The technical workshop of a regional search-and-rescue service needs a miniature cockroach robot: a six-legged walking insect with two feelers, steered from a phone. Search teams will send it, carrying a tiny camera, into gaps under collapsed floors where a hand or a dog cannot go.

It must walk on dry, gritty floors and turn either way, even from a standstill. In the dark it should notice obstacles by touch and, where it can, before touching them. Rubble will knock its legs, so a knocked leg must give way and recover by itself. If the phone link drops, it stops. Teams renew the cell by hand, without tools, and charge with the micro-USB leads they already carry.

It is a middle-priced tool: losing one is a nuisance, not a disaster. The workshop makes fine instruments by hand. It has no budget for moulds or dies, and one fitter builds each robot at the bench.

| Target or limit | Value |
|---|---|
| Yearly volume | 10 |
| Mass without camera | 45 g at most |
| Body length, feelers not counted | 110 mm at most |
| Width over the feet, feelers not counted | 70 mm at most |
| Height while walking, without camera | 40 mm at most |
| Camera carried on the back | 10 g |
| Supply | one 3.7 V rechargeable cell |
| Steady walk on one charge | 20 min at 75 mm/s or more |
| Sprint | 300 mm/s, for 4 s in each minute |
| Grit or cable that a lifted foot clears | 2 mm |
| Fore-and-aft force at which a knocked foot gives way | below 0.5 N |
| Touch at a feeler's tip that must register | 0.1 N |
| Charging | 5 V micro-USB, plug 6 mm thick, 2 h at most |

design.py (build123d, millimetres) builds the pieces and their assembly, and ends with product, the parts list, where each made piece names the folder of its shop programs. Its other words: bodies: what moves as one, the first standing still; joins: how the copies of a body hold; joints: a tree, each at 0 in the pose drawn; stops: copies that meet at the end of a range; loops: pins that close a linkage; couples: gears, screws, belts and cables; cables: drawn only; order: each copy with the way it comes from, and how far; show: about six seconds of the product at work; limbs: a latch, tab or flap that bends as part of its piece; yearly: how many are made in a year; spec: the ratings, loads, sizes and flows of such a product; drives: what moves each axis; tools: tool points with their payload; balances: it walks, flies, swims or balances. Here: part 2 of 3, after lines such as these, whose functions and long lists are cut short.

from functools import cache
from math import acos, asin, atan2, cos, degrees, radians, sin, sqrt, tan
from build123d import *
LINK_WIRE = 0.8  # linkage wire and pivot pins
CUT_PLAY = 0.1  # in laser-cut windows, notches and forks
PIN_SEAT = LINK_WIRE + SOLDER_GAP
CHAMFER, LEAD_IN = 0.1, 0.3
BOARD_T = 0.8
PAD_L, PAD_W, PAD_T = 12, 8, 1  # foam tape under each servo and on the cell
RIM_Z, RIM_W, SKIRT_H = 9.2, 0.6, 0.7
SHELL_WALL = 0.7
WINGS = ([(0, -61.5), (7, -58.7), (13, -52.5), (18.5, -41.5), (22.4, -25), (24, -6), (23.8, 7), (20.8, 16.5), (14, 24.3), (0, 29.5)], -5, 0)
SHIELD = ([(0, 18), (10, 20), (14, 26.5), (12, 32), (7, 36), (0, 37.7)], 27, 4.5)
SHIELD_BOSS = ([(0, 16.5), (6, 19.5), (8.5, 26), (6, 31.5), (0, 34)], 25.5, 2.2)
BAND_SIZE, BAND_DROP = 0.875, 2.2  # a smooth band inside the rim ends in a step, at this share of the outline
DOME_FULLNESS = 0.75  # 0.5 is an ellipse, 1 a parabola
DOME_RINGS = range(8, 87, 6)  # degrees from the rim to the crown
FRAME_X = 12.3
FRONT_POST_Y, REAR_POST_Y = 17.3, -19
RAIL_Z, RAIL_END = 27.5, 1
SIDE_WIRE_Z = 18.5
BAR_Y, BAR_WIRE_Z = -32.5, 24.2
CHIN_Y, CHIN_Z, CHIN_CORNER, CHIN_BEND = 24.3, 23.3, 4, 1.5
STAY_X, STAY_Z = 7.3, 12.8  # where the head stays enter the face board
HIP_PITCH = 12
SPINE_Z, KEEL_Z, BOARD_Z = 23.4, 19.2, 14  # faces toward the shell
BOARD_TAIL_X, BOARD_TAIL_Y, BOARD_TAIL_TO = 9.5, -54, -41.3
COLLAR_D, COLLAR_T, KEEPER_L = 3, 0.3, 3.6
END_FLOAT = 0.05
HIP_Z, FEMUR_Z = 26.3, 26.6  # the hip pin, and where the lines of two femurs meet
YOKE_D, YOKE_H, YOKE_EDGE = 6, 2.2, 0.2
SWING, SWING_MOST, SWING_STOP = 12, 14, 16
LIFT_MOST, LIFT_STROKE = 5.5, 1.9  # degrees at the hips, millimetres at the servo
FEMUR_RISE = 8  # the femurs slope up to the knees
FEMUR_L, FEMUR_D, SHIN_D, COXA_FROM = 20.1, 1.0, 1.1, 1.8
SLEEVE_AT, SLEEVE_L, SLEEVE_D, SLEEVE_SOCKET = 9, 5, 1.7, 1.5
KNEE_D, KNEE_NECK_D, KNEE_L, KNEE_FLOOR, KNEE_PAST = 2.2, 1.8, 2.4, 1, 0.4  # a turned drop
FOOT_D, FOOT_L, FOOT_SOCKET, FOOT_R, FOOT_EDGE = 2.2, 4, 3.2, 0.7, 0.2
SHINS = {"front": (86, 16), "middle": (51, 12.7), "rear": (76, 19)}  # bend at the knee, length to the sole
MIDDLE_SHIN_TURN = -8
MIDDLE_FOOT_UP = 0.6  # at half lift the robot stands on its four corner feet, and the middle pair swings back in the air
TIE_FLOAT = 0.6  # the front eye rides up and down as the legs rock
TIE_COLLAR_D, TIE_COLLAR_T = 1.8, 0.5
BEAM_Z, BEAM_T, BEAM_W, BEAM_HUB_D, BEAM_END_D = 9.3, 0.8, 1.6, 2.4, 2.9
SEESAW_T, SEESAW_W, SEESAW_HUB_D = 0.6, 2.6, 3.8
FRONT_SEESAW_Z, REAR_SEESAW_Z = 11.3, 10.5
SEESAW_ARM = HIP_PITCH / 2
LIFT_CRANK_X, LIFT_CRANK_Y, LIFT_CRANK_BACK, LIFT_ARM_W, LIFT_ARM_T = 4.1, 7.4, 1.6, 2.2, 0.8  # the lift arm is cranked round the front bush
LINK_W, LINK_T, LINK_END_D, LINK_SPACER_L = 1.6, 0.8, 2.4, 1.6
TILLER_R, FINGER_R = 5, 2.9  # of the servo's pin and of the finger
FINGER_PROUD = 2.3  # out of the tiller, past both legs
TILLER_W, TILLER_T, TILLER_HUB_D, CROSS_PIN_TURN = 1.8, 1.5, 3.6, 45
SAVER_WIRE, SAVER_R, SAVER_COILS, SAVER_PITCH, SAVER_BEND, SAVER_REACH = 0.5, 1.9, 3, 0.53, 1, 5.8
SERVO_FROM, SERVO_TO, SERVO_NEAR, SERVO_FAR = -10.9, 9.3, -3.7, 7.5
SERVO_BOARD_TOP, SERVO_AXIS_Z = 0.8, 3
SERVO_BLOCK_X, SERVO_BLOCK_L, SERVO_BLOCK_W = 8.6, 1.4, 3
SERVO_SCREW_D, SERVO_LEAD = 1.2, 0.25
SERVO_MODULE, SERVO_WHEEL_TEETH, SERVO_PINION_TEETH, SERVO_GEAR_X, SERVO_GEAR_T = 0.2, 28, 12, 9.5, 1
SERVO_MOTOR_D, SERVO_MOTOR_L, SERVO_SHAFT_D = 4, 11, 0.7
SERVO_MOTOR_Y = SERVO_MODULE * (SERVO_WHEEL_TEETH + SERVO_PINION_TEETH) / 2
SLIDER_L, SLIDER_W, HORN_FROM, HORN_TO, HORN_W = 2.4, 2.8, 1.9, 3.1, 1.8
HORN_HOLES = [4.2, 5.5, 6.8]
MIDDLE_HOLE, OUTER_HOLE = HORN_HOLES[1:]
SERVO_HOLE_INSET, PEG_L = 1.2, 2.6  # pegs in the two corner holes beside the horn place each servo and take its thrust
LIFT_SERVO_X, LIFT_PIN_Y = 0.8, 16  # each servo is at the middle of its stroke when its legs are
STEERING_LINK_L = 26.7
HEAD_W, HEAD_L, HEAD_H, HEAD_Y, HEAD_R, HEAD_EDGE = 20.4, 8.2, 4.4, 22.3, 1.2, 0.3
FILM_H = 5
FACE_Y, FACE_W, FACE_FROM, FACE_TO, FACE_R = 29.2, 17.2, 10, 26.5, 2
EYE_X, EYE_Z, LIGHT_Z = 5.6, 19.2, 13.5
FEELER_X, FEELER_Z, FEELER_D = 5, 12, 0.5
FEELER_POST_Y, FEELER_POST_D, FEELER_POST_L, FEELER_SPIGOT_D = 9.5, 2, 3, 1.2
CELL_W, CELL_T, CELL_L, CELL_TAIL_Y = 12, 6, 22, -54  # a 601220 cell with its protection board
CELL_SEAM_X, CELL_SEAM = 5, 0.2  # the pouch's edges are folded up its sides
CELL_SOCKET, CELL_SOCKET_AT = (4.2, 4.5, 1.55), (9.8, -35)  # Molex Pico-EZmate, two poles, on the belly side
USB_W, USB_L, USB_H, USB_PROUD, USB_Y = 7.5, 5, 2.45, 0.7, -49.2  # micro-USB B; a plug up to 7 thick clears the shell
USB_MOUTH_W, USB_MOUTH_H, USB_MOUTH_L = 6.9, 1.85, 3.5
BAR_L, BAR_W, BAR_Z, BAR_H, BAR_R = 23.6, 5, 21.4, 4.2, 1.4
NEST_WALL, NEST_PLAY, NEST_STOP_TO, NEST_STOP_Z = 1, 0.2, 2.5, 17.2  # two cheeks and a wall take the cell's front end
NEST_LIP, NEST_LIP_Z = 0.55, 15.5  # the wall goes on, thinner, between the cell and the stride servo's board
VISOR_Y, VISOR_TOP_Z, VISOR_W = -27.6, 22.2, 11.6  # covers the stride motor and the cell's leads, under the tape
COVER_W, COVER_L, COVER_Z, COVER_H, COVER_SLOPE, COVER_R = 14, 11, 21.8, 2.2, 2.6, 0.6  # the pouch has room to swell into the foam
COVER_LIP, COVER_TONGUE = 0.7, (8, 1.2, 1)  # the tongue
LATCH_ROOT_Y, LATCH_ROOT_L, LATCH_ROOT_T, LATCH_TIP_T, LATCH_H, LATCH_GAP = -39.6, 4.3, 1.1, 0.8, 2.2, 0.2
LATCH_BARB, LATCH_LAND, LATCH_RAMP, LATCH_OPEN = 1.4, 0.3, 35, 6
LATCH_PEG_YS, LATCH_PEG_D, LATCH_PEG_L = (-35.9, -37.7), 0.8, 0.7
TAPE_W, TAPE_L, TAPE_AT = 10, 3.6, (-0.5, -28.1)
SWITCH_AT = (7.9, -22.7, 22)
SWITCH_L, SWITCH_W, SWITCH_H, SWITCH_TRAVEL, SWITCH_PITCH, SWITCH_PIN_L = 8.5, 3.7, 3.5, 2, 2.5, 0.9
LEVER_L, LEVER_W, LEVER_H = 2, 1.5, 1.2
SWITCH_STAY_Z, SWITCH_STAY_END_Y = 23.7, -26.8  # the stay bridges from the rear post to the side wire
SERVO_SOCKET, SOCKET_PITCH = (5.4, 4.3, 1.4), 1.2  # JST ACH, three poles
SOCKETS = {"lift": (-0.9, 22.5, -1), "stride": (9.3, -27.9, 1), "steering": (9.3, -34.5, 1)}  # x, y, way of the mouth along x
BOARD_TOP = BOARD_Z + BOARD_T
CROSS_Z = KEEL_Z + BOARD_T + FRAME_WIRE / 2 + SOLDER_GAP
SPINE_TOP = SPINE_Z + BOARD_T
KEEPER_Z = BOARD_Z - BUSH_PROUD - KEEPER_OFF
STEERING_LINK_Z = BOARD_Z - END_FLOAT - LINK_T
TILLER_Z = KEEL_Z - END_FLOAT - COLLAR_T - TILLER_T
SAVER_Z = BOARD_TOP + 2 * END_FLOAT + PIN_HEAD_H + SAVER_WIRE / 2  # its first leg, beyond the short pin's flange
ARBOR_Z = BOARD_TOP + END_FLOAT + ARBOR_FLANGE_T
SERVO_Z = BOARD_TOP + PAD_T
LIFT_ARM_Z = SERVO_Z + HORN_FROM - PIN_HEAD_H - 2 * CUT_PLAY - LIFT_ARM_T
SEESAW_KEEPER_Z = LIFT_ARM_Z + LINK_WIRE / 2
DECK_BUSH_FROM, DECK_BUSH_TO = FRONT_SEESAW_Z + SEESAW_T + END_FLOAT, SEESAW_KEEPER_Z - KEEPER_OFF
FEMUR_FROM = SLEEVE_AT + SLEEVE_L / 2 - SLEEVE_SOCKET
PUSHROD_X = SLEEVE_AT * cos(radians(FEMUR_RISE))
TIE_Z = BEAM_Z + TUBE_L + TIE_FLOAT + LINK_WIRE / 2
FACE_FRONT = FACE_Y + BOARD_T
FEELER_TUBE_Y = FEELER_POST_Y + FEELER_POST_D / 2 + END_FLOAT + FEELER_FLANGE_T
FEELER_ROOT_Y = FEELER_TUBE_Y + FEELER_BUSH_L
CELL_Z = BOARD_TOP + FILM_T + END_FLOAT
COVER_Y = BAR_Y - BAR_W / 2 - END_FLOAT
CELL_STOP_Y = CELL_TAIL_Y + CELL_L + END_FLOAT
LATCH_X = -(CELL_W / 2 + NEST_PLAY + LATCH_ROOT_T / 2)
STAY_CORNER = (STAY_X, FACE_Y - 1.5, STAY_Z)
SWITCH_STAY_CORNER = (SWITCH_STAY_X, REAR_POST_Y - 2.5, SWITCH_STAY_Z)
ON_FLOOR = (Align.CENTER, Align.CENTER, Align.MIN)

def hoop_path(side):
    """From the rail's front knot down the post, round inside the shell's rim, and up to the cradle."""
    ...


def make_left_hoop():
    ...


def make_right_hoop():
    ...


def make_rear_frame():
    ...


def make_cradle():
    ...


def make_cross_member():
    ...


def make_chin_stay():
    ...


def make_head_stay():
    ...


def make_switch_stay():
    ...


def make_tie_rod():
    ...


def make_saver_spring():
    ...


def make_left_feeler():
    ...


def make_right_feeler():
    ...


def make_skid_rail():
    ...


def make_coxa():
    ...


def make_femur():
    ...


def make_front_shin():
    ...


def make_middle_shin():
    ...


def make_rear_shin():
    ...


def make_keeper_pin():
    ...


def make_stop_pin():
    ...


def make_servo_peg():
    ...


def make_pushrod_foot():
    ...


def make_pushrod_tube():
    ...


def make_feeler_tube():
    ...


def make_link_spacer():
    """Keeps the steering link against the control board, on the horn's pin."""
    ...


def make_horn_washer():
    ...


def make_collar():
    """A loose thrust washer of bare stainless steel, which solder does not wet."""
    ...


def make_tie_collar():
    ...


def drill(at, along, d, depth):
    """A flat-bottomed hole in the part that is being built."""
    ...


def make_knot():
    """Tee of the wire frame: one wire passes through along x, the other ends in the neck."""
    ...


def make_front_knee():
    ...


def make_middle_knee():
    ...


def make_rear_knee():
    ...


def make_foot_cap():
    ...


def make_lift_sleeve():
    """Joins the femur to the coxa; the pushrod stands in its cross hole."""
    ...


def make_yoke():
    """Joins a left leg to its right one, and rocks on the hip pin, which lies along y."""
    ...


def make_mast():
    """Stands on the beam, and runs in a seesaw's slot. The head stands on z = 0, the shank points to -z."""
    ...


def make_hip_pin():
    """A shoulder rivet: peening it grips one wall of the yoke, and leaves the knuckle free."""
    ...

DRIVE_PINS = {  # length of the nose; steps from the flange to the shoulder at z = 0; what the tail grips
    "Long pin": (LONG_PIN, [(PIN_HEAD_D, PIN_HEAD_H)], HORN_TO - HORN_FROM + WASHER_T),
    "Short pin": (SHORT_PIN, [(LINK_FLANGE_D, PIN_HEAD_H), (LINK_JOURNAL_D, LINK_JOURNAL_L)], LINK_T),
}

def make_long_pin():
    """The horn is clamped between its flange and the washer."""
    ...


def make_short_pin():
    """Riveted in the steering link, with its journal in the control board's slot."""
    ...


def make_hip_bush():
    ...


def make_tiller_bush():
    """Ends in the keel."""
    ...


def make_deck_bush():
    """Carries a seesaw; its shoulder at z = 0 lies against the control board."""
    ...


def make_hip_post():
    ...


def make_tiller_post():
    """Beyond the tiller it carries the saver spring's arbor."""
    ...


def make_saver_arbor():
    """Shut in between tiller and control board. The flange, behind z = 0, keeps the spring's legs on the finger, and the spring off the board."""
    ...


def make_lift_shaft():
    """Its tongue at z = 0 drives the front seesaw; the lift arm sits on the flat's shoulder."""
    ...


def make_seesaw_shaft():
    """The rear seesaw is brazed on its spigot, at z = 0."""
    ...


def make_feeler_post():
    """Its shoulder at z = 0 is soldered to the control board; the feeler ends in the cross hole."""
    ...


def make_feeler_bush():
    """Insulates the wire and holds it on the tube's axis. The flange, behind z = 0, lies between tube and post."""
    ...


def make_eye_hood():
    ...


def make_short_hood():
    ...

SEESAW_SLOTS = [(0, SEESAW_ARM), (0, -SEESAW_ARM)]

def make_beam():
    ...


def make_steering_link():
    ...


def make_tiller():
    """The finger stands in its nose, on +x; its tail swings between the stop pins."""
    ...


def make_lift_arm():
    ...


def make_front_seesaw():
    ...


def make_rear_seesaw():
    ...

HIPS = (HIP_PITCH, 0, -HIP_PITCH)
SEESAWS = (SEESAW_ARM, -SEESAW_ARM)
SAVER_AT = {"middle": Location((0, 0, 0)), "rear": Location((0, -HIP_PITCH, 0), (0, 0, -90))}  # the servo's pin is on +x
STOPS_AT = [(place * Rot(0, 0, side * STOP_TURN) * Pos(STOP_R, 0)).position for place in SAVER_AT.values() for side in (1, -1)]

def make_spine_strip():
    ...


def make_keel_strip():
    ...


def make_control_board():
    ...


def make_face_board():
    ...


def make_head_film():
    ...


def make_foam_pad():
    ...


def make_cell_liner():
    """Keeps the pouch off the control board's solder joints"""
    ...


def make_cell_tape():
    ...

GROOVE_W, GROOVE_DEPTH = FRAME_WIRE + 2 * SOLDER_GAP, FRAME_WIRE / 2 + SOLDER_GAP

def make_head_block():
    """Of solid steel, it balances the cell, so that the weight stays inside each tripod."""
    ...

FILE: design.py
def make_terminal_bar():
    """Straddles the rear frame. Its cheeks guide the cell, and its wall stops the cell and parts it from the stride motor."""
    floor, inside = CELL_Z - BAR_Z, CELL_W / 2 + NEST_PLAY
    with BuildPart() as bar:
        with BuildSketch():
            RectangleRounded(BAR_L, BAR_W, 2)
        extrude(amount=BAR_H)
        fillet(bar.edges().group_by(Axis.Z)[-1], BAR_R)
        Box(VISOR_W, VISOR_Y - BAR_Y, VISOR_TOP_Z - BAR_Z, align=(Align.CENTER, Align.MIN, Align.MIN))
        with BuildSketch():
            with Locations((inside + NEST_WALL / 2, 0), (-inside - NEST_WALL / 2, 0)):
                Rectangle(NEST_WALL, BAR_W / 2, align=(Align.CENTER, Align.MAX))
        extrude(amount=floor)
        with Locations((NEST_STOP_TO, CELL_STOP_Y - BAR_Y, 0)):
            for thickness, z in ((NEST_WALL, NEST_STOP_Z), (NEST_LIP, NEST_LIP_Z)):
                Box(NEST_STOP_TO + inside, thickness, BAR_Z - z, align=(Align.MAX, Align.MIN, Align.MAX))
        with BuildSketch(Plane.YZ):
            with Locations((0, floor)):
                SlotCenterToCenter(2 * (BAR_WIRE_Z - CELL_Z), GROOVE_W, rotation=90)
        extrude(amount=BAR_L, both=True, mode=Mode.SUBTRACT)
        with Locations((0, -BAR_W / 2, COVER_Z + COVER_H / 2 - BAR_Z)):
            Box(*(size + CUT_PLAY for size in COVER_TONGUE), align=(Align.CENTER, Align.MIN, Align.CENTER), mode=Mode.SUBTRACT)
    return bar.part


def make_contact_cover():
    """Reaches down to the cradle on both sides of the cell, and presses that on the control board through a foam pad. The face toward the terminal bar is at y = 0."""
    cheek = SIDE_WIRE_Z + GROOVE_W / 2 - COVER_Z
    with BuildPart() as cover:
        with BuildSketch(Plane.YZ):
            Polygon((0, cheek), (0, COVER_H), (COVER_SLOPE - COVER_L, COVER_H), (-COVER_L, COVER_LIP), (-COVER_L, cheek), align=None)
        extrude(amount=COVER_W / 2, both=True)
        fillet(cover.edges().filter_by(lambda edge: edge.center().Z > COVER_H / 2 and edge.center().Y < -CHAMFER), COVER_R)
        Box(CELL_W + 2 * NEST_PLAY, 2 * COVER_L, -cheek, align=(Align.CENTER, Align.MAX, Align.MAX), mode=Mode.SUBTRACT)
        with Locations((0, 0, COVER_H / 2)):
            Box(*COVER_TONGUE, align=(Align.CENTER, Align.MIN, Align.CENTER))
    return cover.part


LATCH_ARM_L = LATCH_ROOT_Y - CELL_TAIL_Y + 2 * END_FLOAT


def make_cell_latch():
    """Lies under the cradle's right wire, and springs in behind the cell. The arm's root is at the origin."""
    inner, back = LATCH_ROOT_T / 2, LATCH_ROOT_T / 2 - LATCH_TIP_T
    tip = -LATCH_ARM_L - LATCH_LAND - LATCH_BARB / tan(radians(LATCH_RAMP))
    with BuildPart() as latch:
        Box(LATCH_ROOT_T, LATCH_ROOT_L, LATCH_GAP + LATCH_H, align=(Align.CENTER, Align.MIN, Align.MIN))
        with BuildSketch(Plane.XY.offset(LATCH_GAP)):
            Polygon((inner, 0), (-inner, 0), (back, -LATCH_ARM_L), (back, tip), (inner, tip), (inner + LATCH_BARB, -LATCH_ARM_L - LATCH_LAND),
                    (inner + LATCH_BARB, -LATCH_ARM_L), (inner, -LATCH_ARM_L), align=None)
        extrude(amount=LATCH_H)
        with BuildSketch():
            with Locations(*[(0, y - LATCH_ROOT_Y) for y in LATCH_PEG_YS]):
                Circle(LATCH_PEG_D / 2)
        extrude(amount=-LATCH_PEG_L)
    return latch.part


def ring(half_outline, crown_y, size, z):
    """An outline at height z, shrunk toward its crown."""
    outline = half_outline + [(-x, y) for x, y in half_outline[-2:0:-1]]
    return Wire([Edge.make_spline([Vector(x * size, crown_y + (y - crown_y) * size, z) for x, y in outline], periodic=True)])


def dome(half_outline, crown_y, crown_z, base_z):
    """Lofted through shrinking copies of its outline, from the base down to a small flat on the crown."""
    sizes = [cos(radians(angle)) for angle in DOME_RINGS]
    sags = [1 - (1 - size**2) ** DOME_FULLNESS for size in sizes]
    heights = [crown_z + (base_z - crown_z) * (sag - sags[-1]) / (sags[0] - sags[-1]) for sag in sags]
    return Solid.make_loft([ring(half_outline, crown_y, size / sizes[0], z) for size, z in zip(sizes, heights)])


def inset(half_outline):
    """Each point of an outline is drawn square toward the inside."""
    points = [Vector(-half_outline[1][0], half_outline[1][1]), *map(Vector, half_outline), Vector(-half_outline[-2][0], half_outline[-2][1])]
    inward = [(after - before).normalized().rotate(Axis.Z, 90) * RIM_W for before, after in zip(points, points[2:])]
    return [(x + n.X, y + n.Y) for (x, y), n in zip(half_outline, inward)]


def room(half_outline, crown_y, crown_z):
    """The hollow of a dome."""
    return dome(inset(half_outline), crown_y, crown_z + SHELL_WALL, RIM_Z)


@cache
def make_shell():
    skirt_z = RIM_Z - SKIRT_H
    with BuildPart() as shell:
        add(dome(*WINGS, skirt_z))
        add(dome(*SHIELD, skirt_z))
        add(dome(*SHIELD_BOSS, skirt_z - 0.4))
        with BuildSketch(Plane.XY.offset(skirt_z)):
            add([Face(ring(half_outline, 0, 1, 0)) for half_outline in (WINGS[0], SHIELD[0])])
        extrude(amount=SKIRT_H)
        rim, step = (ring(inset(WINGS[0]), WINGS[1], size, z) for size, z in ((1, RIM_Z), (BAND_SIZE, RIM_Z - BAND_DROP)))
        add(Solid.make_loft([rim, step]), mode=Mode.SUBTRACT)
        add(room(*WINGS) & Solid.extrude(Face(step), (0, 0, -RIM_Z)), mode=Mode.SUBTRACT)
        add(room(*SHIELD), mode=Mode.SUBTRACT)
        for side in (1, -1):  # beds for the hoops
            bed = hoop_path(side)[2:9]
            with BuildSketch(Plane(bed[0] @ 0, x_dir=(0, 0, 1), z_dir=bed[0] % 0)):
                Circle(GROOVE_W / 2)
            sweep(path=Wire(bed), mode=Mode.SUBTRACT)
    return shell.part


# ---------------------------------------------------------------- bought units

ALONG_SCREW = Plane((0, 0, SERVO_AXIS_Z), x_dir=(0, 1, 0), z_dir=(1, 0, 0))
ALONG_MOTOR = Plane((0, SERVO_MOTOR_Y, SERVO_AXIS_Z), x_dir=(0, 1, 0), z_dir=(1, 0, 0))
SERVO_MIDDLE = ((SERVO_FROM + SERVO_TO) / 2, (SERVO_NEAR + SERVO_FAR) / 2)
SERVO_HOLES = [(x, y) for y in (SERVO_NEAR + SERVO_HOLE_INSET, SERVO_FAR - SERVO_HOLE_INSET) for x in (SERVO_FROM + SERVO_HOLE_INSET, SERVO_TO - SERVO_HOLE_INSET)]


def make_servo_board():
    with BuildPart() as board:
        with Locations(SERVO_MIDDLE):
            Box(SERVO_TO - SERVO_FROM, SERVO_FAR - SERVO_NEAR, SERVO_BOARD_TOP, align=ON_FLOOR)
        with Locations(*SERVO_HOLES):
            Hole(PIN_SEAT / 2)
    return board.part


def make_servo_frame():
    """Two bearing blocks for the screw, and the motor's saddle."""
    with BuildPart() as frame:
        with Locations((SERVO_BLOCK_X, 0, SERVO_BOARD_TOP), (-SERVO_BLOCK_X, 0, SERVO_BOARD_TOP)):
            Box(SERVO_BLOCK_L, SERVO_BLOCK_W, SERVO_AXIS_Z + SERVO_BLOCK_W / 2 - SERVO_BOARD_TOP, align=ON_FLOOR)
        with Locations((0, SERVO_BLOCK_W / 2 + 0.2, SERVO_BOARD_TOP)):
            Box(2 * SERVO_BLOCK_X + SERVO_BLOCK_L, 0.4, 1.4, align=ON_FLOOR)  # guides the slider
        with Locations((SERVO_TO - 4.5, SERVO_MOTOR_Y, SERVO_BOARD_TOP)):
            Box(4, SERVO_MOTOR_D + 0.8, SERVO_AXIS_Z - SERVO_BOARD_TOP, align=ON_FLOOR)
        for axis, d in ((ALONG_SCREW, SERVO_SCREW_D + 0.05), (ALONG_MOTOR, SERVO_MOTOR_D + 0.05)):
            with BuildSketch(axis):
                Circle(d / 2)
            extrude(amount=SERVO_TO, both=True, mode=Mode.SUBTRACT)
    return frame.part


def make_servo_motor():
    with BuildPart() as can:
        with BuildSketch(ALONG_MOTOR.offset(SERVO_TO)):
            Circle(SERVO_MOTOR_D / 2)
        extrude(amount=-SERVO_MOTOR_L)
        drill(ALONG_MOTOR.offset(SERVO_TO).origin, (-1, 0, 0), SERVO_SHAFT_D + 0.05, 6)
    return can.part


def gear_outline(teeth, turn):
    r, pitch = SERVO_MODULE * teeth / 2, 360 / teeth
    tooth = [(-1.25, -0.29), (0, -0.19), (0.9, -0.07), (0.9, 0.07), (0, 0.19), (-1.25, 0.29)]
    return [Vector(r + height * SERVO_MODULE, 0).rotate(Axis.Z, (k + part + turn) * pitch) for k in range(teeth) for height, part in tooth]


def make_servo_pinion():
    with BuildPart() as pinion:
        with BuildSketch(ALONG_MOTOR.offset(SERVO_GEAR_X)):
            Polygon(*gear_outline(SERVO_PINION_TEETH, 0.5), align=None)
        extrude(amount=SERVO_GEAR_T)
        with BuildSketch(ALONG_MOTOR.offset(SERVO_GEAR_X)):
            Circle(SERVO_SHAFT_D / 2)
        extrude(amount=-6)
    return pinion.part


def make_servo_wheel():
    with BuildPart() as wheel:
        with BuildSketch(ALONG_SCREW.offset(SERVO_GEAR_X)):
            Polygon(*gear_outline(SERVO_WHEEL_TEETH, 0), align=None)
            Circle(SERVO_SCREW_D / 2, mode=Mode.SUBTRACT)
        extrude(amount=SERVO_GEAR_T)
    return wheel.part


def make_servo_screw():
    with BuildPart() as screw:
        with BuildSketch(ALONG_SCREW.offset(SERVO_GEAR_X + SERVO_GEAR_T)):
            Circle(SERVO_SCREW_D / 2)
        extrude(amount=-(SERVO_GEAR_X + SERVO_GEAR_T + SERVO_TO + 0.1))
        with BuildSketch(ALONG_SCREW.offset(-SERVO_TO - 0.1)):
            Circle(SERVO_SCREW_D / 2 + 0.3)
        extrude(amount=-0.4)
    return screw.part


def make_servo_slider():
    floor = SERVO_BOARD_TOP + 0.05
    with BuildPart() as slider:
        with Locations((0, 0, floor)):
            Box(SLIDER_L, SLIDER_W, SERVO_AXIS_Z + SLIDER_W / 2 - floor, align=ON_FLOOR)
        with BuildSketch(Plane.XY.offset(HORN_FROM)):
            with Locations((0, -OUTER_HOLE / 2)):
                SlotCenterToCenter(OUTER_HOLE, HORN_W, rotation=90)
            with Locations(*[(0, -y) for y in HORN_HOLES]):
                Circle(PIN_SEAT / 2, mode=Mode.SUBTRACT)
        extrude(amount=HORN_TO - HORN_FROM)
        drill((-SLIDER_L, 0, SERVO_AXIS_Z), (1, 0, 0), SERVO_SCREW_D + 0.05, 2 * SLIDER_L)
    return slider.part


def flat_plug(width, length, height):
    """Pressed into its socket from above; its leads leave toward +y."""
    with BuildPart() as plug:
        with Locations((0, 0.4, 0.2)):
            Box(width - 1.2, length - 0.8, height - 0.2, align=ON_FLOOR)
    return plug.part


def flat_socket(width, length, height):
    with BuildPart() as socket:
        Box(width, length, height, align=ON_FLOOR)
        add(flat_plug(width, length, height), mode=Mode.SUBTRACT)
    return socket.part


def make_servo_socket():
    """JST BM03B-ACHSS."""
    return flat_socket(*SERVO_SOCKET)


def make_servo_plug():
    """JST ACHR-03V-S."""
    return flat_plug(*SERVO_SOCKET)


def make_cell_socket():
    """Molex 78171-0002."""
    return flat_socket(*CELL_SOCKET)


def make_cell_plug():
    """Molex 78172-0002."""
    return flat_plug(*CELL_SOCKET)


def make_charge_socket():
    """Molex 105017-0001; its mouth is at y = 0."""
    with BuildPart() as socket:
        with BuildSketch(Plane.XZ):
            with Locations((0, USB_H / 2)):
                RectangleRounded(USB_W, USB_H, 0.7)
        extrude(amount=USB_L)
        with BuildSketch(Plane.XZ):
            with Locations((0, USB_H / 2)):
                RectangleRounded(USB_MOUTH_W, USB_MOUTH_H, 0.4)
                Rectangle(5, 0.6, mode=Mode.SUBTRACT)  # the tongue
        extrude(amount=USB_MOUTH_L, mode=Mode.SUBTRACT)
    return socket.part


def make_cell():
    with BuildPart() as cell:
        with BuildSketch(Plane.XZ):
            with Locations((0, CELL_T / 2)):
                RectangleRounded(CELL_W, CELL_T, 1)
        extrude(amount=-CELL_L)
        fillet(cell.edges().group_by(Axis.Y)[0] + cell.edges().group_by(Axis.Y)[-1], 0.5)
        with Locations((CELL_SEAM_X, 0, CELL_T), (-CELL_SEAM_X, 0, CELL_T)):
            Box(2 * CELL_SEAM, 2 * CELL_L, 2 * CELL_SEAM, mode=Mode.SUBTRACT)
    return cell.part


def make_switch_body():
    with BuildPart() as body:
        Box(SWITCH_W - 0.4, SWITCH_L - 0.4, SWITCH_H, align=ON_FLOOR)
        with BuildSketch(Plane.XY.offset(0.8)):
            RectangleRounded(SWITCH_W, SWITCH_L, 0.6)
        extrude(amount=SWITCH_H - 0.8)
        with Locations((0, 0, SWITCH_H - 1)):
            Box(LEVER_W + 0.2, LEVER_L + SWITCH_TRAVEL + 0.1, 1, align=ON_FLOOR, mode=Mode.SUBTRACT)
        with Locations(*[(0, k * SWITCH_PITCH, -SWITCH_PIN_L) for k in (-1, 0, 1)]):
            Box(0.4, 0.6, SWITCH_PIN_L, align=ON_FLOOR)
    return body.part


def make_switch_lever():
    """Cut nearly flush; at the rear end of its travel it is off."""
    with BuildPart() as lever:
        with Locations((0, -SWITCH_TRAVEL / 2, SWITCH_H - 0.95)):
            Box(LEVER_W, LEVER_L, LEVER_H, align=ON_FLOOR)
    return lever.part


# ---------------------------------------------------------------- places


def pointing(origin, z_dir, x_dir):
    return Plane(origin, x_dir=x_dir, z_dir=z_dir).location


def point(place, *at):
    return tuple((place * Pos(*at)).position)


def way(place, *along):
    return tuple((place * Pos(*along)).position - place.position)


def sole_height(pair, turn):
    """Of a foot's round tip over the hip, with the shin turned forward about the femur."""
    bend, length = radians(SHINS[pair][0]), SHINS[pair][1] - FOOT_D / 2
    rise = radians(FEMUR_RISE)
    return length * sin(bend) * cos(radians(turn)) * cos(rise) - (FEMUR_L + length * cos(bend)) * sin(rise)


def corner_turn(pair):
    """The turn at which this pair's feet stand their step beyond the middle ones."""
    flat = sole_height(pair, 90)
    return degrees(acos((sole_height("middle", MIDDLE_SHIN_TURN) + MIDDLE_FOOT_UP - flat) / (sole_height(pair, 0) - flat)))


PAIRS = {"front": -SWING, "middle": SWING, "rear": -SWING}
SHIN_TURN = {"front": corner_turn("front"), "middle": MIDDLE_SHIN_TURN, "rear": -corner_turn("rear")}
SIDES = {"left": 1, "right": -1}
LEGS = [(pair, side) for pair in PAIRS for side in SIDES]
ALONG_X = Rot(0, 90, 0)

post_at = {pair: Pos(0, y) * Rot(0, 0, swing) for (pair, swing), y in zip(PAIRS.items(), HIPS)}
half_at = {(pair, side): post_at[pair] * Rot(0, 0, 90 - 90 * SIDES[side]) for pair, side in LEGS}
femur_at = {leg: half_at[leg] * Pos(0, 0, FEMUR_Z) * Rot(0, FEMUR_RISE, 0) for leg in LEGS}
knee_at = {(pair, side): femur_at[pair, side] * Pos(FEMUR_L, 0) * Rot(-SIDES[side] * SHIN_TURN[pair], 0, 0) * Rot(0, 90 - SHINS[pair][0], 0) * Rot(0, 0, 180) for pair, side in LEGS}
pushrod_at = {leg: half_at[leg] * Pos(PUSHROD_X, 0) for leg in LEGS}
seesaw_at = {"front": Pos(0, SEESAW_ARM, FRONT_SEESAW_Z), "rear": Pos(0, -SEESAW_ARM, REAR_SEESAW_Z)}
saver_at = {pair: place * Rot(0, 0, PAIRS[pair]) for pair, place in SAVER_AT.items()}
tiller_at = {pair: place * Pos(0, 0, TILLER_Z + TILLER_T / 2) * Rot(180 * (pair == "rear"), 0, 0) for pair, place in saver_at.items()}  # the rear one lies turned over
COLLARS_AT = [(0, HIP_PITCH, KEEPER_Z + LINK_WIRE / 2), *((0, y, TILLER_Z + TILLER_T) for y in HIPS[1:]), *((0, y, DECK_BUSH_TO + END_FLOAT) for y in SEESAWS)]
TIE_COLLARS = [("front", LINK_WIRE / 2 + TIE_FLOAT), ("rear", LINK_WIRE / 2 + END_FLOAT), ("rear", -LINK_WIRE / 2 - END_FLOAT - TIE_COLLAR_T)]  # from the rod


def stroke(swing):
    """How far a swing servo's slider stands from the middle of its screw."""
    return -TILLER_R * tan(radians(swing))


servo_at = {
    "lift": Pos(LIFT_SERVO_X, LIFT_PIN_Y + MIDDLE_HOLE, SERVO_Z),
    "stride": Pos(0, -HIP_PITCH - TILLER_R - OUTER_HOLE, SERVO_Z) * Rot(0, 0, 180),
    "steering": pointing((TILLER_R - MIDDLE_HOLE, -STEERING_LINK_L, BOARD_Z - PAD_T), (0, 0, -1), (0, -1, 0)),
}
SWING_SERVOS = {"stride": "rear", "steering": "middle"}
slider_at = servo_at | {name: servo_at[name] * Pos(stroke(PAIRS[pair]), 0) for name, pair in SWING_SERVOS.items()}
horn_at = {name: place * Pos(0, -(OUTER_HOLE if name == "stride" else MIDDLE_HOLE), HORN_FROM) for name, place in slider_at.items()}
link_at = Pos(TILLER_R, -stroke(SWING), STEERING_LINK_Z)
peg_at = [place * Pos(x, y, -PAD_T - BOARD_T) for place in servo_at.values() for x, y in SERVO_HOLES[:2]]
pad_at = [*(place * Pos(*SERVO_MIDDLE, -PAD_T) for place in servo_at.values()), Pos(0, COVER_Y - CUT_PLAY - PAD_W / 2, COVER_Z - PAD_T)]
socket_at = {name: pointing((x, y, BOARD_Z), (0, 0, -1), (0, mouth, 0)) for name, (x, y, mouth) in SOCKETS.items()}
cell_socket_at = Location((*CELL_SOCKET_AT, BOARD_TOP), (0, 0, -90))

UP, DOWN, AHEAD, BEHIND, LEFT, RIGHT = (0, 0, 1), (0, 0, -1), (0, 1, 0), (0, -1, 0), (1, 0, 0), (-1, 0, 0)
stay_way = {side: tuple(Vector(side * (STAY_X - FRAME_X), STAY_CORNER[1] - FRONT_POST_Y).normalized()) for side in (1, -1)}
switch_stay_way = tuple((Vector(SWITCH_STAY_CORNER) - Vector(FRAME_X, REAR_POST_Y, SWITCH_STAY_Z)).normalized())
knot_at = {}  # by name: the neck's way, and the way of the wire that passes through
for side, sign in SIDES.items():
    x, inward = sign * FRAME_X, (-sign, 0, 0)
    knot_at[side, "cross"] = pointing((x, REAR_POST_Y, CROSS_Z), inward, UP)
    knot_at[side, "stay"] = pointing((x, FRONT_POST_Y, STAY_Z), stay_way[sign], UP)
    knot_at[side, "chin"] = pointing((x, FRONT_POST_Y, CHIN_Z), AHEAD, UP)
    knot_at[side, "rail front"] = pointing((x, FRONT_POST_Y, RAIL_Z), DOWN, AHEAD)
    knot_at[side, "rail rear"] = pointing((x, REAR_POST_Y, RAIL_Z), DOWN, AHEAD)
knot_at["left", "switch"] = pointing((FRAME_X, REAR_POST_Y, SWITCH_STAY_Z), switch_stay_way, UP)
feeler_at = {side: Location((sign * FEELER_X, FEELER_ROOT_Y, FEELER_Z)) for side, sign in SIDES.items()}


def on_face(x, z, y=FACE_FRONT):
    return pointing((x, y, z), AHEAD, (-1, 0, 0))


if __name__ == "__main__":
    knot, tiller_bush, deck_bush, tiller_post, collar = make_knot(), make_tiller_bush(), make_deck_bush(), make_tiller_post(), make_collar()

    tiller, saver_spring, saver_arbor = make_tiller(), make_saver_spring(), make_saver_arbor()
    stop_pin, horn_washer, foam_pad = make_stop_pin(), make_horn_washer(), make_foam_pad()
    skid_rail, head_stay, yoke, hip_pin, beam, mast = make_skid_rail(), make_head_stay(), make_yoke(), make_hip_pin(), make_beam(), make_mast()
    coxa, lift_sleeve, femur, foot_cap, long_pin, keeper_pin = make_coxa(), make_lift_sleeve(), make_femur(), make_foot_cap(), make_long_pin(), make_keeper_pin()
    front_knee, middle_knee, rear_knee = make_front_knee(), make_middle_knee(), make_rear_knee()
    front_shin, middle_shin, rear_shin = make_front_shin(), make_middle_shin(), make_rear_shin()
    pushrod_tube, pushrod_foot, tie_collar, servo_peg = make_pushrod_tube(), make_pushrod_foot(), make_tie_collar(), make_servo_peg()
    servo_board, servo_frame, servo_motor, servo_pinion = make_servo_board(), make_servo_frame(), make_servo_motor(), make_servo_pinion()
    servo_wheel, servo_screw, servo_slider, servo_socket, servo_plug = make_servo_wheel(), make_servo_screw(), make_servo_slider(), make_servo_socket(), make_servo_plug()
    eye_hood, short_hood, feeler_tube, feeler_bush, feeler_post = make_eye_hood(), make_short_hood(), make_feeler_tube(), make_feeler_bush(), make_feeler_post()
    assembly = Compound(children=[
        Location((0, 0, 0)) * make_shell(),  # Shell-1
        Location((0, 0, 0)) * make_left_hoop(),  # Left hoop-1
        Location((0, 0, 0)) * make_right_hoop(),  # Right hoop-1
        Location((0, 0, 0)) * make_rear_frame(),  # Rear frame-1
        Location((0, 0, 0)) * make_cradle(),  # Cradle-1
        Location((0, 0, 0)) * make_cross_member(),  # Cross member-1
        Location((0, 0, 0)) * make_chin_stay(),  # Chin stay-1
        Location((0, 0, 0)) * make_switch_stay(),  # Switch stay-1
        *[pointing((sign * FRAME_X, FRONT_POST_Y, STAY_Z), (0, 0, sign), stay_way[sign]) * head_stay for sign in (1, -1)],  # Head stay
        *[Location((sign * FRAME_X, REAR_POST_Y - RAIL_END, RAIL_Z), (-90, 0, 0)) * skid_rail for sign in (1, -1)],  # Skid rail
        *[place * knot for place in knot_at.values()],  # Knot
        Location((0, 0, SPINE_Z)) * make_spine_strip(),  # Spine strip-1
        Location((0, 0, KEEL_Z)) * make_keel_strip(),  # Keel strip-1
        Location((0, 0, BOARD_TOP), (0, 180, 0)) * make_control_board(),  # Control board-1
        Location((0, HIP_PITCH, SPINE_TOP)) * make_hip_bush(),  # Hip bush-1
        *[Location((0, y, SPINE_TOP)) * tiller_bush for y in HIPS[1:]],  # Tiller bush
        *[Location((0, y, BOARD_Z)) * deck_bush for y in SEESAWS],  # Deck bush
        post_at["front"] * Pos(0, 0, HIP_Z) * make_hip_post(),  # Hip post-1
        *[post_at[pair] * Pos(0, 0, HIP_Z) * tiller_post for pair in SAVER_AT],  # Tiller post
        *[Location(at) * collar for at in COLLARS_AT],  # Collar
        post_at["front"] * Pos(-KEEPER_L / 2, 0, KEEPER_Z) * ALONG_X * keeper_pin,  # Keeper pin-1
        Location((-KEEPER_L / 2, -SEESAW_ARM, SEESAW_KEEPER_Z)) * ALONG_X * keeper_pin,  # Keeper pin-2
        tiller_at["middle"] * Rot(0, 0, CROSS_PIN_TURN) * Pos(-KEEPER_L / 2, 0) * ALONG_X * keeper_pin,  # Keeper pin-3
        tiller_at["rear"] * Rot(0, 0, CROSS_PIN_TURN) * Pos(-KEEPER_L / 2, 0) * ALONG_X * keeper_pin,  # Keeper pin-4
        saver_at["middle"] * Pos(FINGER_R, 0, TILLER_Z - FINGER_PROUD) * keeper_pin,  # Keeper pin-5
        saver_at["rear"] * Pos(FINGER_R, 0, TILLER_Z - FINGER_PROUD) * keeper_pin,  # Keeper pin-6
        *[place * Pos(0, 0, HIP_Z) * yoke for place in post_at.values()],  # Yoke
        *[place * Pos(0, YOKE_D / 2, HIP_Z) * Rot(-90, 0, 0) * hip_pin for place in post_at.values()],  # Hip pin
        *[place * Pos(0, 0, BEAM_Z) * beam for place in post_at.values()],  # Beam
        *[place * Pos(0, 0, BEAM_Z) * Rot(180, 0, 0) * mast for place in post_at.values()],  # Mast
        *[femur_at[leg] * Pos(COXA_FROM, 0) * ALONG_X * coxa for leg in LEGS],  # Coxa
        *[femur_at[leg] * Pos(SLEEVE_AT, 0) * ALONG_X * lift_sleeve for leg in LEGS],  # Lift sleeve
        *[femur_at[leg] * Pos(FEMUR_FROM, 0) * ALONG_X * femur for leg in LEGS],  # Femur
        *[knee_at["front", side] * front_knee for side in SIDES],  # Front knee
        *[knee_at["middle", side] * middle_knee for side in SIDES],  # Middle knee
        *[knee_at["rear", side] * rear_knee for side in SIDES],  # Rear knee
        *[knee_at["front", side] * Pos(0, 0, KNEE_FLOOR) * front_shin for side in SIDES],  # Front shin
        *[knee_at["middle", side] * Pos(0, 0, KNEE_FLOOR) * middle_shin for side in SIDES],  # Middle shin
        *[knee_at["rear", side] * Pos(0, 0, KNEE_FLOOR) * rear_shin for side in SIDES],  # Rear shin
        *[knee_at[pair, side] * Pos(0, 0, SHINS[pair][1] - FOOT_L) * foot_cap for pair, side in LEGS],  # Foot cap
        *[pushrod_at[leg] * Pos(0, 0, BEAM_Z) * pushrod_tube for leg in LEGS],  # Pushrod tube
        *[pushrod_at[leg] * Pos(0, 0, BEAM_Z) * pushrod_foot for leg in LEGS],  # Pushrod foot
        Location(point(pushrod_at["rear", "left"], 0, 0, TIE_Z)) * make_tie_rod(),  # Tie rod-1
        *[pushrod_at[pair, "left"] * Pos(0, 0, TIE_Z + z) * tie_collar for pair, z in TIE_COLLARS],  # Tie collar
        *[place * Pos(0, 0, -TILLER_T / 2) * tiller for place in tiller_at.values()],  # Tiller
        *[place * Pos(0, 0, SAVER_Z) * saver_spring for place in saver_at.values()],  # Saver spring
        *[place * Pos(0, 0, ARBOR_Z) * saver_arbor for place in saver_at.values()],  # Saver arbor
        *[Location((at.X, at.Y, BOARD_Z)) * stop_pin for at in STOPS_AT],  # Stop pin
        link_at * make_steering_link(),  # Steering link-1
        link_at * Pos(0, 0, LINK_T) * Rot(180, 0, 0) * make_short_pin(),  # Short pin-1
        link_at * Pos(0, -STEERING_LINK_L, -END_FLOAT - LINK_SPACER_L) * make_link_spacer(),  # Link spacer-1
        seesaw_at["front"] * make_lift_shaft(),  # Lift shaft-1
        Location((0, SEESAW_ARM, LIFT_ARM_Z)) * make_lift_arm(),  # Lift arm-1
        seesaw_at["front"] * make_front_seesaw(),  # Front seesaw-1
        seesaw_at["rear"] * make_rear_seesaw(),  # Rear seesaw-1
        seesaw_at["rear"] * make_seesaw_shaft(),  # Seesaw shaft-1
        *[place * long_pin for place in horn_at.values()],  # Long pin
        *[place * Pos(0, 0, HORN_TO - HORN_FROM) * horn_washer for place in horn_at.values()],  # Horn washer
        *[place * foam_pad for place in pad_at],  # Foam pad
        *[place * servo_peg for place in peg_at],  # Servo peg
        *[place * servo_board for place in servo_at.values()],  # Servo board
        *[place * servo_frame for place in servo_at.values()],  # Servo frame
        *[place * servo_motor for place in servo_at.values()],  # Servo motor
        *[place * servo_pinion for place in servo_at.values()],  # Servo pinion
        *[place * servo_wheel for place in servo_at.values()],  # Servo wheel
        *[place * servo_screw for place in servo_at.values()],  # Servo screw
        *[place * servo_slider for place in slider_at.values()],  # Servo slider
        *[place * servo_socket for place in socket_at.values()],  # Servo socket
        *[place * servo_plug for place in socket_at.values()],  # Servo plug
        Location((0, HEAD_Y, CHIN_Z)) * make_head_block(),  # Head block-1
        on_face(0, CHIN_Z + FILM_H / 2, HEAD_Y + HEAD_L / 2) * make_head_film(),  # Head film-1
        on_face(0, 0, FACE_Y) * make_face_board(),  # Face board-1
        *[on_face(x, EYE_Z) * eye_hood for x in (EYE_X, -EYE_X)],  # Eye hood
        *[on_face(0, z) * short_hood for z in (EYE_Z, LIGHT_Z)],  # Short hood
        *[Location((x, FEELER_POST_Y, BOARD_Z)) * feeler_post for x in (FEELER_X, -FEELER_X)],  # Feeler post
        feeler_at["left"] * make_left_feeler(),  # Left feeler-1
        feeler_at["right"] * make_right_feeler(),  # Right feeler-1
        *[on_face(x, FEELER_Z, FEELER_TUBE_Y) * feeler_tube for x in (FEELER_X, -FEELER_X)],  # Feeler tube
        *[on_face(x, FEELER_Z, FEELER_TUBE_Y) * feeler_bush for x in (FEELER_X, -FEELER_X)],  # Feeler bush
        Location((0, BAR_Y, BAR_Z)) * make_terminal_bar(),  # Terminal bar-1
        cell_socket_at * make_cell_socket(),  # Cell socket-1
        cell_socket_at * make_cell_plug(),  # Cell plug-1
        pointing((BOARD_TAIL_X + USB_PROUD, USB_Y, BOARD_Z), DOWN, AHEAD) * make_charge_socket(),  # Charge socket-1
        Location((0, COVER_Y, COVER_Z)) * make_contact_cover(),  # Contact cover-1
        Location((LATCH_X, LATCH_ROOT_Y, BOARD_TOP)) * make_cell_latch(),  # Cell latch-1
        Location((*TAPE_AT, VISOR_TOP_Z)) * make_cell_tape(),  # Cell tape-1
        Location((0, CELL_TAIL_Y + CELL_L / 2, BOARD_TOP)) * make_cell_liner(),  # Cell liner-1
        Location((0, CELL_TAIL_Y, CELL_Z)) * make_cell(),  # Cell-1
        Location(SWITCH_AT) * make_switch_body(),  # Switch body-1
        Location(SWITCH_AT) * make_switch_lever(),  # Switch lever-1
    ])


# ---------------------------------------------------------------- product

FRAME_STOCK = "steel C45"  # copper-plated steel wire: it looks and solders like copper, which a knock would bend
STAINLESS, FREE_STAINLESS, HARD_WIRE = "stainless steel 304", "stainless steel 303", "stainless spring steel 301"
SILVER, BRASS, SHEET_BRASS = "nickel silver", "brass C360", "brass C260"
MADE = {  # material, finish
    "Shell": ("resin", "#cfa75a paint"),
    **dict.fromkeys(["Left hoop", "Right hoop", "Rear frame", "Cradle", "Cross member", "Chin stay", "Switch stay", "Head stay"], (FRAME_STOCK, "copper")),
    **dict.fromkeys(["Spine strip", "Keel strip"], ("FR4", "copper")),
    "Control board": ("FR4", "#0f2a1f plastic"),
    "Face board": ("FR4", "#7d7a34 plastic"),
    "Skid rail": (STAINLESS, "tin"),  # tinned, so that no acid flux comes near the boards
    "Pushrod foot": (HARD_WIRE, "tin"),
    **dict.fromkeys(["Coxa", "Saver spring"], (HARD_WIRE, "stainless steel")),
    **dict.fromkeys(["Hip post", "Tiller post", "Lift shaft", "Seesaw shaft"], (FREE_STAINLESS, "tin")),
    **dict.fromkeys(["Mast", "Collar"], (FREE_STAINLESS, "stainless steel")),
    **dict.fromkeys(["Hip pin", "Long pin", "Short pin", "Tie rod"], (SILVER, "nickel silver")),  # they run on stainless steel
    **dict.fromkeys(["Yoke", "Lift sleeve", "Keeper pin", "Stop pin", "Servo peg"], (SILVER, "nickel silver")),
    **dict.fromkeys(["Knot", "Hip bush", "Tiller bush"], (BRASS, "tin")),
    **dict.fromkeys(["Deck bush", "Tie collar", "Horn washer", "Link spacer", "Pushrod tube", "Feeler tube", "Feeler post"], (BRASS, "brass")),
    **dict.fromkeys(["Beam", "Lift arm", "Front seesaw", "Rear seesaw", "Tiller", "Steering link"], (SHEET_BRASS, "brass")),
    **dict.fromkeys(["Femur", "Front shin", "Middle shin", "Rear shin"], (HARD_WIRE, "black paint")),
    **dict.fromkeys(["Front knee", "Middle knee", "Rear knee"], (BRASS, "black paint")),
    "Foot cap": ("PVC", "#e8391e plastic"),
    **dict.fromkeys(["Left feeler", "Right feeler"], (HARD_WIRE, "blackened steel")),
    **dict.fromkeys(["Feeler bush", "Saver arbor"], ("PTFE", "white plastic")),
    "Foam pad": ("foam", "#26262a plastic"),
    "Head block": ("mild steel S235", "#26262a paint"),
    **dict.fromkeys(["Head film", "Cell tape", "Cell liner"], ("PET", "#b3a512 plastic")),
    **dict.fromkeys(["Eye hood", "Short hood"], ("ABS", "black plastic")),
    **dict.fromkeys(["Terminal bar", "Contact cover"], ("resin", "#26262a plastic")),
    "Cell latch": ("PA12", "#26262a plastic"),
}
SERVO = "linear servo GS-1502, 21.4 x 15.2 x 6, 1.5 g, 3.7 to 5 V, coreless motor, spur gearbox 28:12 and lead screw, stroke 9 mm; at 3.7 V 90 mm/s, stalled 2.4 N and 0.45 A"
CELL = "lithium polymer cell 6 x 12 x 22, 3.7 V, 120 mAh, 25 C, with protection board, thermistor and two leads"
CELL_CONNECTOR = "Molex Pico-EZmate connector, 2 poles at 1.2 mm, 3 A, keyed"
USB = "micro-USB B socket with through-hole legs, 5 V, 10000 matings"
SWITCH = "slide switch SPDT, 8.5 x 3.7, 2 mm travel, 0.5 A, lever and pins cut short"
CONNECTOR = "JST ACH connector, 3 poles at 1.2 mm, 2 A, keyed"
BOUGHT = {  # sold as, material, finish, grams
    "Servo board": (SERVO, "circuit board", "#7a1418 plastic", 0.42),
    "Servo frame": (SERVO, "PA6", "#9a9a96 plastic", 0.1),
    "Servo motor": (SERVO, "steel, nickel plated", "nickel", 0.65),
    "Servo pinion": (SERVO, "acetal (POM)", "white plastic", 0.03),
    "Servo wheel": (SERVO, "acetal (POM)", "white plastic", 0.04),
    "Servo screw": (SERVO, "stainless steel", "steel", 0.19),
    "Servo slider": (SERVO, "PA6", "#3a3a3a plastic", 0.07),
    "Servo socket": (CONNECTOR, "PA6", "#d8d2c0 plastic", 0.03),
    "Servo plug": (CONNECTOR, "PA6", "white plastic", 0.02),
    "Cell": (CELL, "foil pouch, lithium polymer", "#d9d9df plastic", 3.1),
    "Cell socket": (CELL_CONNECTOR, "PA6", "#26262a plastic", 0.03),
    "Cell plug": (CELL_CONNECTOR, "PA6", "#26262a plastic", 0.02),
    "Charge socket": (USB, "stainless steel", "steel", 0.2),
    "Switch body": (SWITCH, "zinc steel", "chrome", 0.24),
    "Switch lever": (SWITCH, "acetal (POM)", "black plastic", 0.02),
}
pieces = {name: {"folder": name.lower().replace(" ", "_"), "material": material, "finish": finish} for name, (material, finish) in MADE.items()}
pieces |= {name: {"bought": sold, "material": material, "finish": finish, "grams": grams} for name, (sold, material, finish, grams) in BOUGHT.items()}
pieces["Shell"]["inside"] = "#a6a9b2 plastic"
for name in ("Hip pin", *DRIVE_PINS):
    pieces[name]["set"] = True
for name in ("Left feeler", "Right feeler", "Saver spring"):
    pieces[name]["flexible"] = True

KNOT = {key: f"Knot-{k}" for k, key in enumerate(knot_at, 1)}
bodies, joins, joints, loops, couples = {"frame": ["Spine strip-1"]}, [], [], [], []


def copies(piece, count):
    return [f"{piece}-{k}" for k in range(1, count + 1)]


def solder(copy, *others):
    joins.extend([copy, other, "solder"] for other in others)


def glue(copy, *others):
    joins.extend([copy, other, "glue"] for other in others)


def hinge(name, on, moves, at, axis, **more):
    joints.append({"name": name, "type": "hinge", "on": on, "moves": moves, "at": at, "axis": axis, **more})


def put(what, along, travel=45):
    return {"put": what if isinstance(what, list) else [what], "from": along, "travel": travel}


def thread_in(copy, along, by, then):
    """A short move into a hole, after a long one past the neighbours."""
    return {"put": [copy], "path": [tuple(Vector(along) * by), tuple(Vector(then) * 40)]}


def group(name, first, *steps):
    return {"group": name, "steps": [{"put": [first]}, *steps]}


# The frame is soft-soldered with a fine iron. A jig holds the bushes, the stop pins and the pegs at their places in the boards' wide holes.
# Glue is epoxy, but hot-melt on the shell, and the foam pads' own adhesive
POST_BUSHES, STOP_PINS, PEGS = ["Hip bush-1", *copies("Tiller bush", 2)], copies("Stop pin", 4), copies("Servo peg", 6)
solder("Spine strip-1", *POST_BUSHES)
solder("Keel strip-1", *POST_BUSHES, *STOP_PINS, "Cross member-1")
solder("Control board-1", "Hip bush-1", *STOP_PINS, "Left hoop-1", "Right hoop-1", *copies("Deck bush", 2), *copies("Feeler post", 2), *PEGS)
solder("Control board-1", *copies("Servo socket", 3), "Cell socket-1", "Charge socket-1")
solder("Cradle-1", "Rear frame-1", "Left hoop-1", "Right hoop-1")
solder("Switch stay-1", KNOT["left", "switch"], "Rear frame-1", "Switch body-1")
solder(KNOT["left", "switch"], "Rear frame-1")
for k, side in enumerate(SIDES, 1):
    hoop = f"{side.capitalize()} hoop-1"
    solder(KNOT[side, "cross"], "Rear frame-1", "Cross member-1")
    solder(KNOT[side, "stay"], hoop, f"Head stay-{k}")
    solder(KNOT[side, "chin"], hoop, "Chin stay-1")
    solder(KNOT[side, "rail front"], hoop, f"Skid rail-{k}")
    solder(KNOT[side, "rail rear"], "Rear frame-1", f"Skid rail-{k}")
    solder("Face board-1", f"Head stay-{k}", f"Feeler tube-{k}")
    solder(f"Feeler post-{k}", f"{side.capitalize()} feeler-1")
    joins.append([f"Feeler bush-{k}", f"Feeler tube-{k}", "press"])
    glue("Face board-1", f"Eye hood-{k}", f"Short hood-{k}")
    glue("Shell-1", hoop)
glue("Head block-1", "Chin stay-1", "Head film-1")
glue("Terminal bar-1", "Rear frame-1", "Contact cover-1", "Cell tape-1")
glue("Contact cover-1", "Cradle-1", "Foam pad-4")
glue("Control board-1", "Cell latch-1", "Cell liner-1")

# Posts: a keeper, or the cross pin of a tiller, is soft-soldered in the cross hole, and the collar keeps the solder out of the bush
POSTS = {"front": ("Hip post-1", "Keeper pin-1"), "middle": ("Tiller post-1", "Keeper pin-3"), "rear": ("Tiller post-2", "Keeper pin-4")}
for k, (pair, place) in enumerate(post_at.items(), 1):
    bodies[f"{pair} post"] = [*POSTS[pair], f"Collar-{k}"]
    solder(*POSTS[pair])
    most = SWING_STOP if pair in SAVER_AT else SWING_MOST
    hinge(f"{pair} swing", "frame", f"{pair} post", point(place, 0, 0, HIP_Z), UP, range=[-most - PAIRS[pair], most - PAIRS[pair]])

# Servo savers: each finger is silver-brazed in its tiller. Up to 5.4 N mm, or 1.1 N at the servo, spring, finger and pin move as one.
# Beyond 0.2 N on a foot the spring parts. With the servo at one end and the tiller on the other stop it bears 14 N mm, the servo 2.7 N,
# and the stop pin takes the rest: 2 N on a foot bend it by 140 MPa. The front legs stop on the frame's posts as well, 2 degrees later.
stops, saver_groups = [], []
for k, (pair, place) in enumerate(saver_at.items(), 1):
    tiller_copy, finger, spring, arbor = f"Tiller-{k}", f"Keeper pin-{k + 4}", f"Saver spring-{k}", f"Saver arbor-{k}"
    bodies[f"{pair} post"] += [tiller_copy, finger, spring, arbor]
    solder(tiller_copy, POSTS[pair][1], finger)
    joins.append([spring, finger, "clamp"])
    stops += [{"joint": f"{pair} swing", "at": at - PAIRS[pair], "between": [tiller_copy, f"Stop pin-{2 * k - (at < 0)}"]} for at in (-SWING_STOP, SWING_STOP)]
    saver_groups.append(group(f"{pair} saver", tiller_copy, put(finger, DOWN, 5), put(spring, DOWN, 5), put(arbor, DOWN, 5)))

# Legs: each pair is silver-brazed by torch in a jig, which sets the shins and the soles; so is each beam with its mast and tubes.
# A low-melting alloy and a few seconds' heat leave the wire most of its temper. In the robot the tubes are soft-soldered on the pushrods' feet.
leg_groups, beam_groups = [], []
for n, (pair, place) in enumerate(post_at.items(), 1):
    yoke_copy, beam_copy, steps = f"Yoke-{n}", f"Beam-{n}", []
    frame = bodies[f"{pair} legs"] = [yoke_copy, f"Hip pin-{n}", beam_copy, f"Mast-{n}"]
    hinge(f"{pair} lift", f"{pair} post", f"{pair} legs", point(place, 0, 0, HIP_Z), way(place, *AHEAD), range=[-LIFT_MOST, LIFT_MOST])
    joins.append([f"Hip pin-{n}", yoke_copy, "stake"])
    solder(beam_copy, f"Mast-{n}")
    for mate, side in enumerate(SIDES, 1):
        k, out = 2 * (n - 1) + mate, way(femur_at[pair, side], *LEFT)
        knee_copy, shin_copy = f"{pair.capitalize()} knee-{mate}", f"{pair.capitalize()} shin-{mate}"
        limb = [f"Coxa-{k}", f"Lift sleeve-{k}", f"Femur-{k}", knee_copy]
        frame += [*limb, shin_copy, f"Foot cap-{k}", f"Pushrod foot-{k}", f"Pushrod tube-{k}"]
        for inner, outer in zip([yoke_copy, *limb], [*limb, shin_copy]):
            solder(inner, outer)
        solder(f"Pushrod foot-{k}", f"Lift sleeve-{k}", f"Pushrod tube-{k}")
        solder(beam_copy, f"Pushrod tube-{k}")
        glue(shin_copy, f"Foot cap-{k}")
        steps += [*(put(copy, out, 5) for copy in limb), put(shin_copy, way(knee_at[pair, side], *UP), 5), put(f"Pushrod foot-{k}", DOWN, 5)]
    if pair != "middle":
        tie_collar_copy = "Tie collar-1" if pair == "front" else "Tie collar-2"
        frame.append(tie_collar_copy)
        solder(f"Pushrod foot-{2 * n - 1}", tie_collar_copy)
        steps.append(put(tie_collar_copy, DOWN, 14))
    leg_groups.append(group(f"{pair} legs", yoke_copy, *steps, put(POSTS[pair][0], UP, 18), put(f"Hip pin-{n}", way(place, *AHEAD), 10)))
    beam_groups.append(group(f"{pair} beam", beam_copy, put(f"Mast-{n}", DOWN, 5), put([f"Pushrod tube-{2 * n - 1}", f"Pushrod tube-{2 * n}"], UP, 5)))

# The tie rod swings the front pair with the rear
bodies["tie rod"] = ["Tie rod-1"]
bodies["rear legs"].append("Tie collar-3")  # shut in between the eye and the tube
hinge("tie rod", "rear legs", "tie rod", point(pushrod_at["rear", "left"], 0, 0, TIE_Z), UP)
loops.append({"type": "slot", "between": ["front legs", "tie rod"], "at": point(pushrod_at["front", "left"], 0, 0, TIE_Z), "axis": LEFT, "along": UP})  # an eye that turns and rocks on its rod

# The seesaws rock the front and rear legs one way and the middle legs the other. They are silver-brazed on their shafts, which are tinned afterwards
bodies["lift shaft"] = ["Lift shaft-1", "Lift arm-1", "Front seesaw-1", "Collar-4"]
bodies["rear seesaw"] = ["Seesaw shaft-1", "Keeper pin-2", "Rear seesaw-1", "Collar-5"]
for lever, place, pairs in (("lift shaft", seesaw_at["front"], ("front", "middle")), ("rear seesaw", seesaw_at["rear"], ("middle", "rear"))):
    solder(*bodies[lever][:3])
    hinge(lever, "frame", lever, (0, place.position.Y, BOARD_Z), UP)
    loops += [{"type": "slot", "between": [lever, f"{pair} legs"], "at": point(place, *slot, SEESAW_T / 2), "axis": UP, "along": AHEAD} for pair, slot in zip(pairs, SEESAW_SLOTS)]

# Servos
for k, (name, place) in enumerate(servo_at.items(), 1):
    along = way(place, *LEFT)
    bodies[f"{name} slider"] = [f"Servo slider-{k}", f"Long pin-{k}", f"Horn washer-{k}"]
    bodies[f"{name} screw"] = [f"Servo screw-{k}", f"Servo wheel-{k}"]
    bodies[f"{name} rotor"] = [f"Servo pinion-{k}"]
    joins += [[f"Long pin-{k}", f"{held}-{k}", "stake"] for held in ("Servo slider", "Horn washer")]
    glue(f"Foam pad-{k}", "Control board-1", f"Servo board-{k}")
    joints.append({"name": f"{name} servo", "type": "slide", "on": "frame", "moves": f"{name} slider", "at": point(slider_at[name], 0, 0, SERVO_AXIS_Z), "axis": along})
    hinge(f"{name} screw", "frame", f"{name} screw", point(place, SERVO_BLOCK_X, 0, SERVO_AXIS_Z), along)
    hinge(f"{name} rotor", "frame", f"{name} rotor", point(place, SERVO_BLOCK_X, SERVO_MOTOR_Y, SERVO_AXIS_Z), along)
    couples.append({"follows": f"{name} screw", "drive": f"{name} servo", "ratio": -360 / SERVO_LEAD, "between": [f"Servo screw-{k}", f"Servo slider-{k}"], "unit": True})
    couples.append({"follows": f"{name} rotor", "drive": f"{name} screw", "ratio": -SERVO_WHEEL_TEETH / SERVO_PINION_TEETH, "between": [f"Servo pinion-{k}", f"Servo wheel-{k}"], "unit": True})
STROKES = {f"{name} servo": [stroke(swing) - stroke(PAIRS[pair]) for swing in (SWING_MOST, -SWING_MOST)] for name, pair in SWING_SERVOS.items()}
for joint in joints:
    if joint["type"] == "slide":
        joint["range"] = STROKES.get(joint["name"], [-LIFT_STROKE, LIFT_STROKE])
bodies["steering slider"].append("Link spacer-1")  # shut in between the flange and the link
bodies["steering link"] = ["Steering link-1", "Short pin-1"]
joins.append(["Short pin-1", "Steering link-1", "stake"])
hinge("steering link", "steering slider", "steering link", point(link_at, 0, -STEERING_LINK_L, LINK_T / 2), UP)
SAVER_MIDDLE = SAVER_Z + SAVER_PITCH * SAVER_COILS / 2
loops += [
    {"type": "slot", "between": ["frame", "steering link"], "at": (TILLER_R, link_at.position.Y, BOARD_Z + BOARD_T / 2), "axis": UP, "along": AHEAD},
    {"type": "slot", "between": ["middle post", "steering link"], "at": (TILLER_R, link_at.position.Y, SAVER_MIDDLE), "axis": UP, "along": way(saver_at["middle"], *LEFT)},
    {"type": "slot", "between": ["rear post", "stride slider"], "at": (*tuple(horn_at["stride"].position)[:2], SAVER_MIDDLE), "axis": UP, "along": way(saver_at["rear"], *LEFT)},
    {"type": "slot", "between": ["lift shaft", "lift slider"], "at": (LIFT_SERVO_X, LIFT_PIN_Y, LIFT_ARM_Z + LIFT_ARM_T / 2), "axis": UP, "along": AHEAD},
]
bodies["switch lever"] = ["Switch lever-1"]
joints.append({"name": "switch", "type": "slide", "on": "frame", "moves": "switch lever", "at": (*SWITCH_AT[:2], SWITCH_AT[2] + SWITCH_H), "axis": AHEAD, "range": [0, SWITCH_TRAVEL]})


def servo_group(k, name):
    """The pin is riveted in the horn on the bench."""
    up, down = way(servo_at[name], *UP), way(servo_at[name], *DOWN)
    unit = [f"Servo {part}-{k}" for part in ("board", "frame", "motor", "pinion", "wheel", "screw", "slider")]
    steps = [{"put": unit}, put(f"Horn washer-{k}", up, 5), put([f"Long pin-{k}", f"Foam pad-{k}"], down, 5)]
    if name == "steering":
        steps.append(put("Link spacer-1", down, 5))
    way_in = [put(f"@{name} servo", up)]
    if name == "lift":  # its horn slides in under the keel, and its pegs follow
        way_in = [thread_in("@lift servo", UP, 2 * CUT_PLAY, AHEAD), put(PEGS[:2], DOWN)]
    return [{"group": f"{name} servo", "steps": steps}, *way_in]


order = [
    {"put": ["Spine strip-1"]},
    put(POST_BUSHES, UP),
    put("Keel strip-1", DOWN),
    put("Cross member-1", BEHIND),
    *(put(KNOT[side, "cross"], (sign, 0, 0)) for side, sign in SIDES.items()),
    put("Rear frame-1", DOWN),
    # The plugs hang on the servos' leads, and are pressed into their sockets when the servos go in
    group("deck", "Control board-1", put([*copies("Deck bush", 2), *copies("Feeler post", 2), *PEGS[2:], "Charge socket-1"], DOWN, 5),
          *(put([f"Servo socket-{k}", f"Servo plug-{k}"], DOWN, 5) for k in (1, 2, 3)), put(["Cell socket-1", "Cell plug-1"], UP, 5), put("Steering link-1", DOWN, 5), put("Short pin-1", UP, 5)),
    put("@deck", DOWN),
    saver_groups[0],
    put("@middle saver", way(saver_at["middle"], *RIGHT)),
    saver_groups[1],
    put("@rear saver", RIGHT),
    put(["Collar-2", "Collar-3"], RIGHT),
    put(STOP_PINS, DOWN),
    put("Cradle-1", BEHIND),
]
for k, (side, sign) in enumerate(SIDES.items(), 1):
    order += [
        group(f"{side} hoop", f"{side.capitalize()} hoop-1", *(put(KNOT[side, name], UP, 20) for name in ("stay", "chin"))),
        put(f"@{side} hoop", (sign, 0, 0)),
        thread_in(f"Head stay-{k}", stay_way[sign], 2, DOWN),
    ]
for built in leg_groups:
    order += [built, put("@" + built["group"], UP)]
